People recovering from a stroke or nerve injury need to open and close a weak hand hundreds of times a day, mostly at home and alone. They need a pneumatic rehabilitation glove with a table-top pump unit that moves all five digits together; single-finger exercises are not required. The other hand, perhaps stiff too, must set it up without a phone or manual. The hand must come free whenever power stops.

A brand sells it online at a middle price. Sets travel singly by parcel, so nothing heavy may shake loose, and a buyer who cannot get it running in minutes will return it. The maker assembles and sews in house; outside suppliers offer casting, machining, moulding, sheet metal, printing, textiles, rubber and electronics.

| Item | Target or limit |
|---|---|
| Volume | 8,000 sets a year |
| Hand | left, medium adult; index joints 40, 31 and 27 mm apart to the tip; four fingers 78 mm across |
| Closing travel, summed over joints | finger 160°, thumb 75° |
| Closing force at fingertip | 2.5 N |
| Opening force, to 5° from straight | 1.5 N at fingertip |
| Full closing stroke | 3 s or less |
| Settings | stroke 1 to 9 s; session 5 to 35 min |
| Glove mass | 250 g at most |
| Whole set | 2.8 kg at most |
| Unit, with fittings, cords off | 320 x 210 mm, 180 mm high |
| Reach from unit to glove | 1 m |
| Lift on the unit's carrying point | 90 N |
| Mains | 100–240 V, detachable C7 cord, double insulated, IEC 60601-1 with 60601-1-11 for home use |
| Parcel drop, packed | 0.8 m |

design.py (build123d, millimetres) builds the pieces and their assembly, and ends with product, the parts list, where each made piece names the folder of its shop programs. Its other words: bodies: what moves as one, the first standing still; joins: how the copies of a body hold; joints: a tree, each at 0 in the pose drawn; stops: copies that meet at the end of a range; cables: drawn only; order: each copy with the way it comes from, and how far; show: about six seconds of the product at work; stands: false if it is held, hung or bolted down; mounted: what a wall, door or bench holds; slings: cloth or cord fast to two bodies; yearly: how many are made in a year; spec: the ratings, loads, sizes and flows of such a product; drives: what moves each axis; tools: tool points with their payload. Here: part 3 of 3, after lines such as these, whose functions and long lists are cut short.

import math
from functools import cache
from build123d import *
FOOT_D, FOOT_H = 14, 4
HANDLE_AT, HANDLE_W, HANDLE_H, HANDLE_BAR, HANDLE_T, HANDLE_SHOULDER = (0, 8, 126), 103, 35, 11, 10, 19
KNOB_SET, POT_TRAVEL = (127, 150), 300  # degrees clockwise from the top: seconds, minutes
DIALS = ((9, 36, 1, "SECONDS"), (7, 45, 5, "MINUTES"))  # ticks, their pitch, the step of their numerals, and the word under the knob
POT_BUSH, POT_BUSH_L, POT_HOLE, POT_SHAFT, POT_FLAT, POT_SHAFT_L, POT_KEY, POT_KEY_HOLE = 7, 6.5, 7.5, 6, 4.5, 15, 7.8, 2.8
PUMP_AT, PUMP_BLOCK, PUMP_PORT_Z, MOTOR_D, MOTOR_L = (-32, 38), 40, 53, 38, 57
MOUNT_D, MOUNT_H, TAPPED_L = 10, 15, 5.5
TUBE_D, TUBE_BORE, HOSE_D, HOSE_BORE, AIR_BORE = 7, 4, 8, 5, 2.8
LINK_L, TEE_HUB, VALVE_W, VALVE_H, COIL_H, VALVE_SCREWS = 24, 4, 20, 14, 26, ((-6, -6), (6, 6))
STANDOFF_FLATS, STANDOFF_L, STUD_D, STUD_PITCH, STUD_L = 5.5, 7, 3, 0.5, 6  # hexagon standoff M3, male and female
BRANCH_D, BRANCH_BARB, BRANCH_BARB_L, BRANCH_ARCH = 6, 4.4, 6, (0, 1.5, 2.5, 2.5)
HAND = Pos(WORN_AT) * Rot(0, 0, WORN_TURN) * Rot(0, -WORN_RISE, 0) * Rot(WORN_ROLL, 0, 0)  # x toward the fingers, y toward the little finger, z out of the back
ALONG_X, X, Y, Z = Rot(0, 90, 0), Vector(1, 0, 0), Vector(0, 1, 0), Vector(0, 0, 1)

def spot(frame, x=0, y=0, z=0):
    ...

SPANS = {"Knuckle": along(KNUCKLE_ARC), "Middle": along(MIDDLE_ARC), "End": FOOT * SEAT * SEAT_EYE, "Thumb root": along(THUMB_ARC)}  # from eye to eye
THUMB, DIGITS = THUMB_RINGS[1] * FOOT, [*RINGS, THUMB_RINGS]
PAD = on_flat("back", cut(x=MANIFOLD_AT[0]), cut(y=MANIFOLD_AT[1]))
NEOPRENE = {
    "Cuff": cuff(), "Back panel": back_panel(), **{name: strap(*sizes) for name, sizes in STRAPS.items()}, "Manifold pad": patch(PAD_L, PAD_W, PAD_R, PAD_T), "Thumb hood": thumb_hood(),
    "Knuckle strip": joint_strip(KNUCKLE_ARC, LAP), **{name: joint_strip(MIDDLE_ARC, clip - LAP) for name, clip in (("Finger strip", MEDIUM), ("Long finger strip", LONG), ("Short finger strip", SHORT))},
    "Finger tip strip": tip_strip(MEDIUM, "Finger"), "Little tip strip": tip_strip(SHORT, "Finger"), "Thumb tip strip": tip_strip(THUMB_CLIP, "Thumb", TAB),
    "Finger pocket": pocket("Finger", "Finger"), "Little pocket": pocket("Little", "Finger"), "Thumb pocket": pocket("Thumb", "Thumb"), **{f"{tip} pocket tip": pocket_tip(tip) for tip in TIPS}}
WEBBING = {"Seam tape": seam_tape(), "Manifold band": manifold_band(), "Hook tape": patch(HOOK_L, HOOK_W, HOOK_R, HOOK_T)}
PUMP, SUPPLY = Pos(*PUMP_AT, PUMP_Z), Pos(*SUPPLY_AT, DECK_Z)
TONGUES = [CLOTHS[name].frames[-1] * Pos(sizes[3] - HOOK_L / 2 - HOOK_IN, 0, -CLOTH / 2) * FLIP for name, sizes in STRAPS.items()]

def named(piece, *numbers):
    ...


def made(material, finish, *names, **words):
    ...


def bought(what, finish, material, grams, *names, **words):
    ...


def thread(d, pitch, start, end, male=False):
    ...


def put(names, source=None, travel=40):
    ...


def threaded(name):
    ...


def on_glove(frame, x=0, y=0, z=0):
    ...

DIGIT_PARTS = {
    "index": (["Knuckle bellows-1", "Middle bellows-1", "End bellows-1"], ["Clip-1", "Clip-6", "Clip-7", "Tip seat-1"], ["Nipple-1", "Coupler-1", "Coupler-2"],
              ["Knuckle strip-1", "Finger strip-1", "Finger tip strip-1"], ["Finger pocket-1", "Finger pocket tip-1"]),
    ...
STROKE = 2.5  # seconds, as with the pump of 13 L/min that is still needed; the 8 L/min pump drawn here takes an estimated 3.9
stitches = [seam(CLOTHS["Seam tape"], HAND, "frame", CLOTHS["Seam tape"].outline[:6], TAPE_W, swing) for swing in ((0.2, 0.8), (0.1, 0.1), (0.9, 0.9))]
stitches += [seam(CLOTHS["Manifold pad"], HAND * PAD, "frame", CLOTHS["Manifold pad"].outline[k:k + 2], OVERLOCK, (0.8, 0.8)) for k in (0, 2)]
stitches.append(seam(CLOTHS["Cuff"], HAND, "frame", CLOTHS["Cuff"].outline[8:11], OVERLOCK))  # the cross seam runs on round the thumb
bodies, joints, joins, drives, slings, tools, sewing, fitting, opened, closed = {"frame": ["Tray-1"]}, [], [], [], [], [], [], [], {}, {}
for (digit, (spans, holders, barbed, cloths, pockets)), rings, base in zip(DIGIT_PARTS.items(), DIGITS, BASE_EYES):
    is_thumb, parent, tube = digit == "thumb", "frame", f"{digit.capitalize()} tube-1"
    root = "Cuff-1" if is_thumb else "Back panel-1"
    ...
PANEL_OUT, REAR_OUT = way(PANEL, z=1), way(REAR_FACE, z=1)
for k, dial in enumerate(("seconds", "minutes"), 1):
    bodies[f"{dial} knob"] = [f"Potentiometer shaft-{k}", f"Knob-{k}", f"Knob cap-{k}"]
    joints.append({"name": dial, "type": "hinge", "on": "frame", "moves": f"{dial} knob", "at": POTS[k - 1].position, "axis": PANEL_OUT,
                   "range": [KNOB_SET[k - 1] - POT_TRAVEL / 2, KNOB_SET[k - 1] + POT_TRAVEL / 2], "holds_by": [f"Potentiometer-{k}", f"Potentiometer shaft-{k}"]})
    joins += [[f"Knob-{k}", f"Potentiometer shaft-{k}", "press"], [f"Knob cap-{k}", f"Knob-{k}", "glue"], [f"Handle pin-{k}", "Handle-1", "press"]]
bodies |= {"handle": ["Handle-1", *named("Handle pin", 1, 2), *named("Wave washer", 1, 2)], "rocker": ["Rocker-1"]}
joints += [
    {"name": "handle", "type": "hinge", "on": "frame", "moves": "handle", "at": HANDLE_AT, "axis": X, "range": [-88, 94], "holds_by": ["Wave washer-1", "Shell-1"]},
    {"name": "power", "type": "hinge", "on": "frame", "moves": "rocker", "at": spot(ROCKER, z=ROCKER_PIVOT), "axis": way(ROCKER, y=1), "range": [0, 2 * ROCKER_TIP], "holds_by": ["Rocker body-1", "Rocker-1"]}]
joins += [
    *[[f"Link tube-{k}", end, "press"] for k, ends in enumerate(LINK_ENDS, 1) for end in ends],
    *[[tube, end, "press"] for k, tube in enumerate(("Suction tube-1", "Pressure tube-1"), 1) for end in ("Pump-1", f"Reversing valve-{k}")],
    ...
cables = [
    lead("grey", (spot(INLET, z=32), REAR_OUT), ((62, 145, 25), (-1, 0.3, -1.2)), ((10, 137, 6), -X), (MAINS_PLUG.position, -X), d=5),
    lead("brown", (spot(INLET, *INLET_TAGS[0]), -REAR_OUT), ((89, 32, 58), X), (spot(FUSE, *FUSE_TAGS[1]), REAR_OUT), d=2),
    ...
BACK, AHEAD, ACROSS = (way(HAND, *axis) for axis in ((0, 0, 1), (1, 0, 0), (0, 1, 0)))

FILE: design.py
order = [
    put("Tray-1"), put(named("Foot", 1, 2, 3, 4), -Z, 10),
    {"group": "pump deck", "steps": [
        put("Pump bracket-1"), put(named("Standoff", 1, 2, 3, 4), X, 10), put("Timer board-1", X, 15), put(named("Machine screw", 15, 16, 17, 18), X, 15),
        put(named("Isolator", 1, 2, 3, 4), Z), put(named("Machine screw", 1, 2, 3, 4), -Z, 15), put("Pump-1", Z, 70), put(named("Machine screw", 11, 12, 13, 14), Z, 60),
        put("Reversing valve-2", Z), put("Link tube-1", -X, 12), put("Tee-1", -X, 12), put("Link tube-2", -X, 12), put("Reversing valve-1", -X, 9), put("Intake filter-1", -X, 9),
        put("Link tube-3", -Y, 12), put("Tee-2", -Y, 12), put("Link tube-4", -X, 12), put("Vent valve-1", -X, 9), put(named("Machine screw", 5, 6, 7, 8, 9, 10), -Z, 15),
        put("Link tube-5", X, 12), put("Tee-3", X, 12), put("Link tube-6", X, 12), put("Relief valve-1", X, 12), put("Link tube-7", -Y, 12), put("Air outlet-1", -Y, 12),
        put("Silencer-1", X, 12), threaded("Suction tube-1"), threaded("Pressure tube-1")]},
    put("@pump deck", Z, 90), put("Supply-1", Z, 90), put(named("Cable clamp", 6, 7), Z, 90), put(named("Tapping screw", 1, 2, 3, 4, 5, 6, 12, 13), Z, 90),
    {"group": "top", "steps": [
        put("Shell-1"), put("Overlay-1", PANEL_OUT, 10),
        *[put([f"Potentiometer-{k}", f"Potentiometer shaft-{k}"], -PANEL_OUT, 25) for k in (1, 2)], put(named("Panel nut", 1, 2), PANEL_OUT, 20),
        put(named("Knob", 1, 2), PANEL_OUT, 20), put(named("Knob cap", 1, 2), PANEL_OUT, 10), put(["Rocker body-1", "Rocker-1"], PANEL_OUT, 25),
        put("Mains inlet-1", REAR_OUT, 30), put("Fuse holder-1", REAR_OUT), put("Fuse nut-1", -REAR_OUT, 35),
        put("Handle-1", Z, 20), put(named("Wave washer", 1, 2), -Y, 12), put("Handle pin-1", -X, 15), put("Handle pin-2", X, 15),
        put(named("Cable clamp", 1, 2, 3, 4, 5), -Z, 90), put(named("Tapping screw", 7, 8, 9, 10, 11), -Z, 90)]},
    put("@top", Z, 100), put(named("Case screw", 1, 2, 3, 4), -Z, 100), put("Cord plug-1", REAR_OUT, 25), put("Mains plug-1", Z),
    {"group": "glove", "steps": [
        put("Cuff-1"), put("Back panel-1", AHEAD), put("Seam tape-1", BACK), put("Wrist strap-1", -BACK), put("Palm strap-1", -BACK),
        *[put(f"Hook tape-{k}", on_glove(tongue, x=1), 25) for k, tongue in enumerate(TONGUES, 1)],
        *sewing, put("Manifold pad-1", on_glove(PAD, z=1)), put("Manifold band-1", on_glove(PAD, z=1)),
        {"group": "manifold", "steps": [put("Manifold-1"), put("Manifold lid-1", on_glove(PAD, x=-1), 10), put("Elbow-1", -ACROSS, 10)]},
        put("@manifold", on_glove(PAD, x=1), 32), *fitting]},
    put("@glove", Z, 60), {"group": "hose end", "steps": [put("Hose connector-1"), put("Connector seal-1", on_glove(PAD, x=1), 12)]},
    put("@hose end", on_glove(PAD, x=-1), 20), threaded("Hose-1")]  # hose and tubes are bent by hand and pushed onto their barbs

product = {
    "name": "Pneumatic hand rehabilitation glove with pump unit",
    "yearly": 8000,
    "pieces": {
        **made("ABS V0", "#ecebf6 plastic", "Shell", "Tray"),
        **made("ABS", "white plastic", "Handle", "Knob"),
        **made("ABS", "#58c0f8 plastic", "Knob cap"),
        **made("PET", "#e4eefb plastic", "Overlay"),
        **made("acetal (POM)", "white plastic", "Air outlet"),
        **made("galvanised steel DX51D", "zinc steel", "Pump bracket"),
        **made("FR4", "green plastic", "Timer board"),
        **made("foam", "#26252b fabric", *NEOPRENE),  # neoprene foam, faced with knitted nylon on both sides
        **made("fabric", "#26252b fabric", *WEBBING),
        **made("TPU", "black rubber", *[f"{span} bellows" for span in SPANS]),
        **made("stainless steel 304", "stainless steel", "Clip", "Long clip", "Short clip", "Thumb clip", "Tip seat"),
        **made("ABS", "black plastic", "Coupler", "Long coupler", "Short coupler", "Thumb coupler", "Nipple", "Manifold", "Manifold lid"),
        **made("ABS", "#a6a8b4 plastic", "Hose connector"),
        "Foot": {"bought": f"FOOT {FOOT_D}x{FOOT_H}", "finish": "grey rubber"},
        **bought(f"hexagon standoff M3 x {STANDOFF_L}, male and female, {STANDOFF_FLATS} across flats, {STUD_L} mm stud with a dry thread-locking patch", "zinc steel", "steel", 1.4, "Standoff",
                 threads=[thread(STUD_D, STUD_PITCH, (0, 0, 0), (0, 0, -STUD_L), True), thread(STUD_D, STUD_PITCH, (0, 0, STANDOFF_L), (0, 0, STANDOFF_L - TAPPED_L))]),
        "Case screw": {"bought": "TAPPING 3x12"}, "Tapping screw": {"bought": "TAPPING 3x8"}, "Machine screw": {"bought": "ISO7045 M3x6"},  # with a dry thread-locking patch
        **bought("nylon P-clamp for a 4.8 mm bundle", "white plastic", "PA6", 0.4, "Cable clamp"),
        **bought("knurled hinge pin 3 x 10, straight knurl 3.2 at one end", "stainless steel", "stainless steel 304", 0.6, "Handle pin"),
        **bought("light wave spring washer 3.2 x 7 x 0.15, 1.0 high when free, 12 N at 0.6", "stainless steel", "stainless steel 304", 0.05, "Wave washer"),
        **bought("rotary potentiometer 16 mm, 10 k linear, 6 mm flatted shaft", "zinc steel", "steel", 7, "Potentiometer", threads=[thread(POT_BUSH, 0.75, (0, 0, 0), (0, 0, POT_BUSH_L), True)]),
        **bought("rotary potentiometer 16 mm, 10 k linear, 6 mm flatted shaft", "aluminium", "aluminium", 1.5, "Potentiometer shaft"),
        **bought("panel nut M7 x 0.75", "zinc steel", "steel", 0.8, "Panel nut", threads=[thread(POT_BUSH, 0.75, (0, 0, 0), (0, 0, 2))]),
        **bought("rocker switch KCD1, 250 V 6 A, snap-in", "black plastic", "PA6", 3, "Rocker body"),
        **bought("rocker switch KCD1, 250 V 6 A, snap-in", "black plastic", "PA6", 1, "Rocker"),
        **bought("mains inlet IEC 60320 C8, 250 V 2.5 A, snap-in", "black plastic", "PA6", 6, "Mains inlet"),
        **bought("C7 connector moulded on a 2 x 0.75 mains cord", "grey plastic", "PVC", 45, "Cord plug"),
        **bought("Europlug moulded on a 2 x 0.75 mains cord, 250 V 2.5 A", "grey plastic", "PVC", 50, "Mains plug"),
        **bought("panel fuse holder 5 x 20 with fuse T 1 A 250 V", "black plastic", "PA6", 7, "Fuse holder", threads=[thread(12, 1, (0, 0, 0), (0, 0, -12), True)]),
        **bought("panel nut M12 x 1", "black plastic", "PA6", 0.5, "Fuse nut", threads=[thread(12, 1, (0, 0, 0), (0, 0, 3))]),
        **bought("encapsulated medical power supply, class II, 100-240 V in, 12 V 3.75 A 45 W out, JST VH mains socket, fixed output lead with Micro-Fit plug", "black plastic", "PBT-GF30 V0", 260, "Supply"),
        **bought("diaphragm air pump with 555 motor, 12 V 15 W, 8 L/min, +135 kPa and -70 kPa", "grey plastic", "PA6-GF30", 450, "Pump"),
        **bought("rubber bobbin mount 10 x 15, M3 both ends", "black rubber", "rubber NR", 3, "Isolator", threads=[thread(3, 0.5, (0, 0, z), (0, 0, z + deep)) for z, deep in ((0, TAPPED_L), (MOUNT_H, -TAPPED_L))]),
        **{name: {"bought": f"solenoid air valve {kind}, 12 V 2.4 W", "finish": "zinc steel", "material": "steel", "grams": 70, "threads": [thread(3, 0.5, (x, y, 0), (x, y, TAPPED_L)) for x, y in VALVE_SCREWS]}
           for name, kind in (("Reversing valve", "3/2"), ("Vent valve", "2/2 normally open"))},
        **bought("relief valve 120 kPa, 4 mm barb", "brass", "brass", 12, "Relief valve"),
        **bought("push-on intake filter, felt", "white plastic", "PP", 1, "Intake filter"),
        **bought("push-on silencer, porous polyethylene", "white plastic", "HDPE", 1, "Silencer"),
        **bought("barbed tee for 4 mm tube", "white plastic", "acetal (POM)", 1, "Tee"),
        **bought("bond-in elbow with a barb for 4 mm tube", "black plastic", "ABS", 1, "Elbow"),
        **bought("rubber tube 10 x 7, 50 Shore A, cut to length", "black rubber", "rubber EPDM", 0.15, "Connector seal"),
        **bought("soft polyurethane tube 7 x 4, 70 Shore A, cut to length", "#dfe4e6 rubber", "TPU", 0.7, "Link tube", tube=TUBE_D),
        **bought("soft polyurethane tube 7 x 4, 70 Shore A, cut to length", "#dfe4e6 rubber", "TPU", 3.5, "Suction tube", "Pressure tube", tube=TUBE_D),
        **bought("black polyurethane tube 6 x 4, 80 Shore A, cut to length", "black rubber", "TPU", 1.5, *[f"{digit.capitalize()} tube" for digit in DIGIT_PARTS], tube=BRANCH_D),
        **bought("soft polyurethane hose 8 x 5, 70 Shore A, cut to length", "#b9bcc4 rubber", "TPU", 45, "Hose", tube=HOSE_D)},
    "bodies": bodies, "joints": joints, "joins": joins, "drives": drives, "slings": slings, "tools": tools, "cables": cables + stitches, "order": order,
    "stops": [{"joint": "handle", "at": at, "between": ["Handle-1", "Shell-1"]} for at in joints[-2]["range"]],
    "show": [{"move": {"seconds": KNOB_SET[0] + 2 * DIALS[0][1], "minutes": KNOB_SET[1]}, "seconds": 0.4}, {"move": opened, "seconds": 0.6 * STROKE},
             {"move": closed, "seconds": STROKE}, {"move": opened, "seconds": STROKE}],
    "stands": False, "mounted": ["Cuff-1"],  # the wearer's wrist holds the glove, and the unit stands free on its feet
    "spec": {"grams": 2400, "volts": 230, "watts": 25,
             "loads": [{"on": "Handle-1", "newtons": 90, "way": Z, "at": Vector(HANDLE_AT) + Z * (HANDLE_H - HANDLE_BAR)}, {"in": "Manifold-1", "bar": 1.2}],  # four times the set's weight; the relief pressure
             "flows": [{"of": "air", "bar": 1.2, "in": spot(PUMP, PUMP_BLOCK / 2 + 2, 0, PUMP_PORT_Z), "out": spot(HAND * rings[-1], 1), "bore": 2} for rings in DIGITS]}}
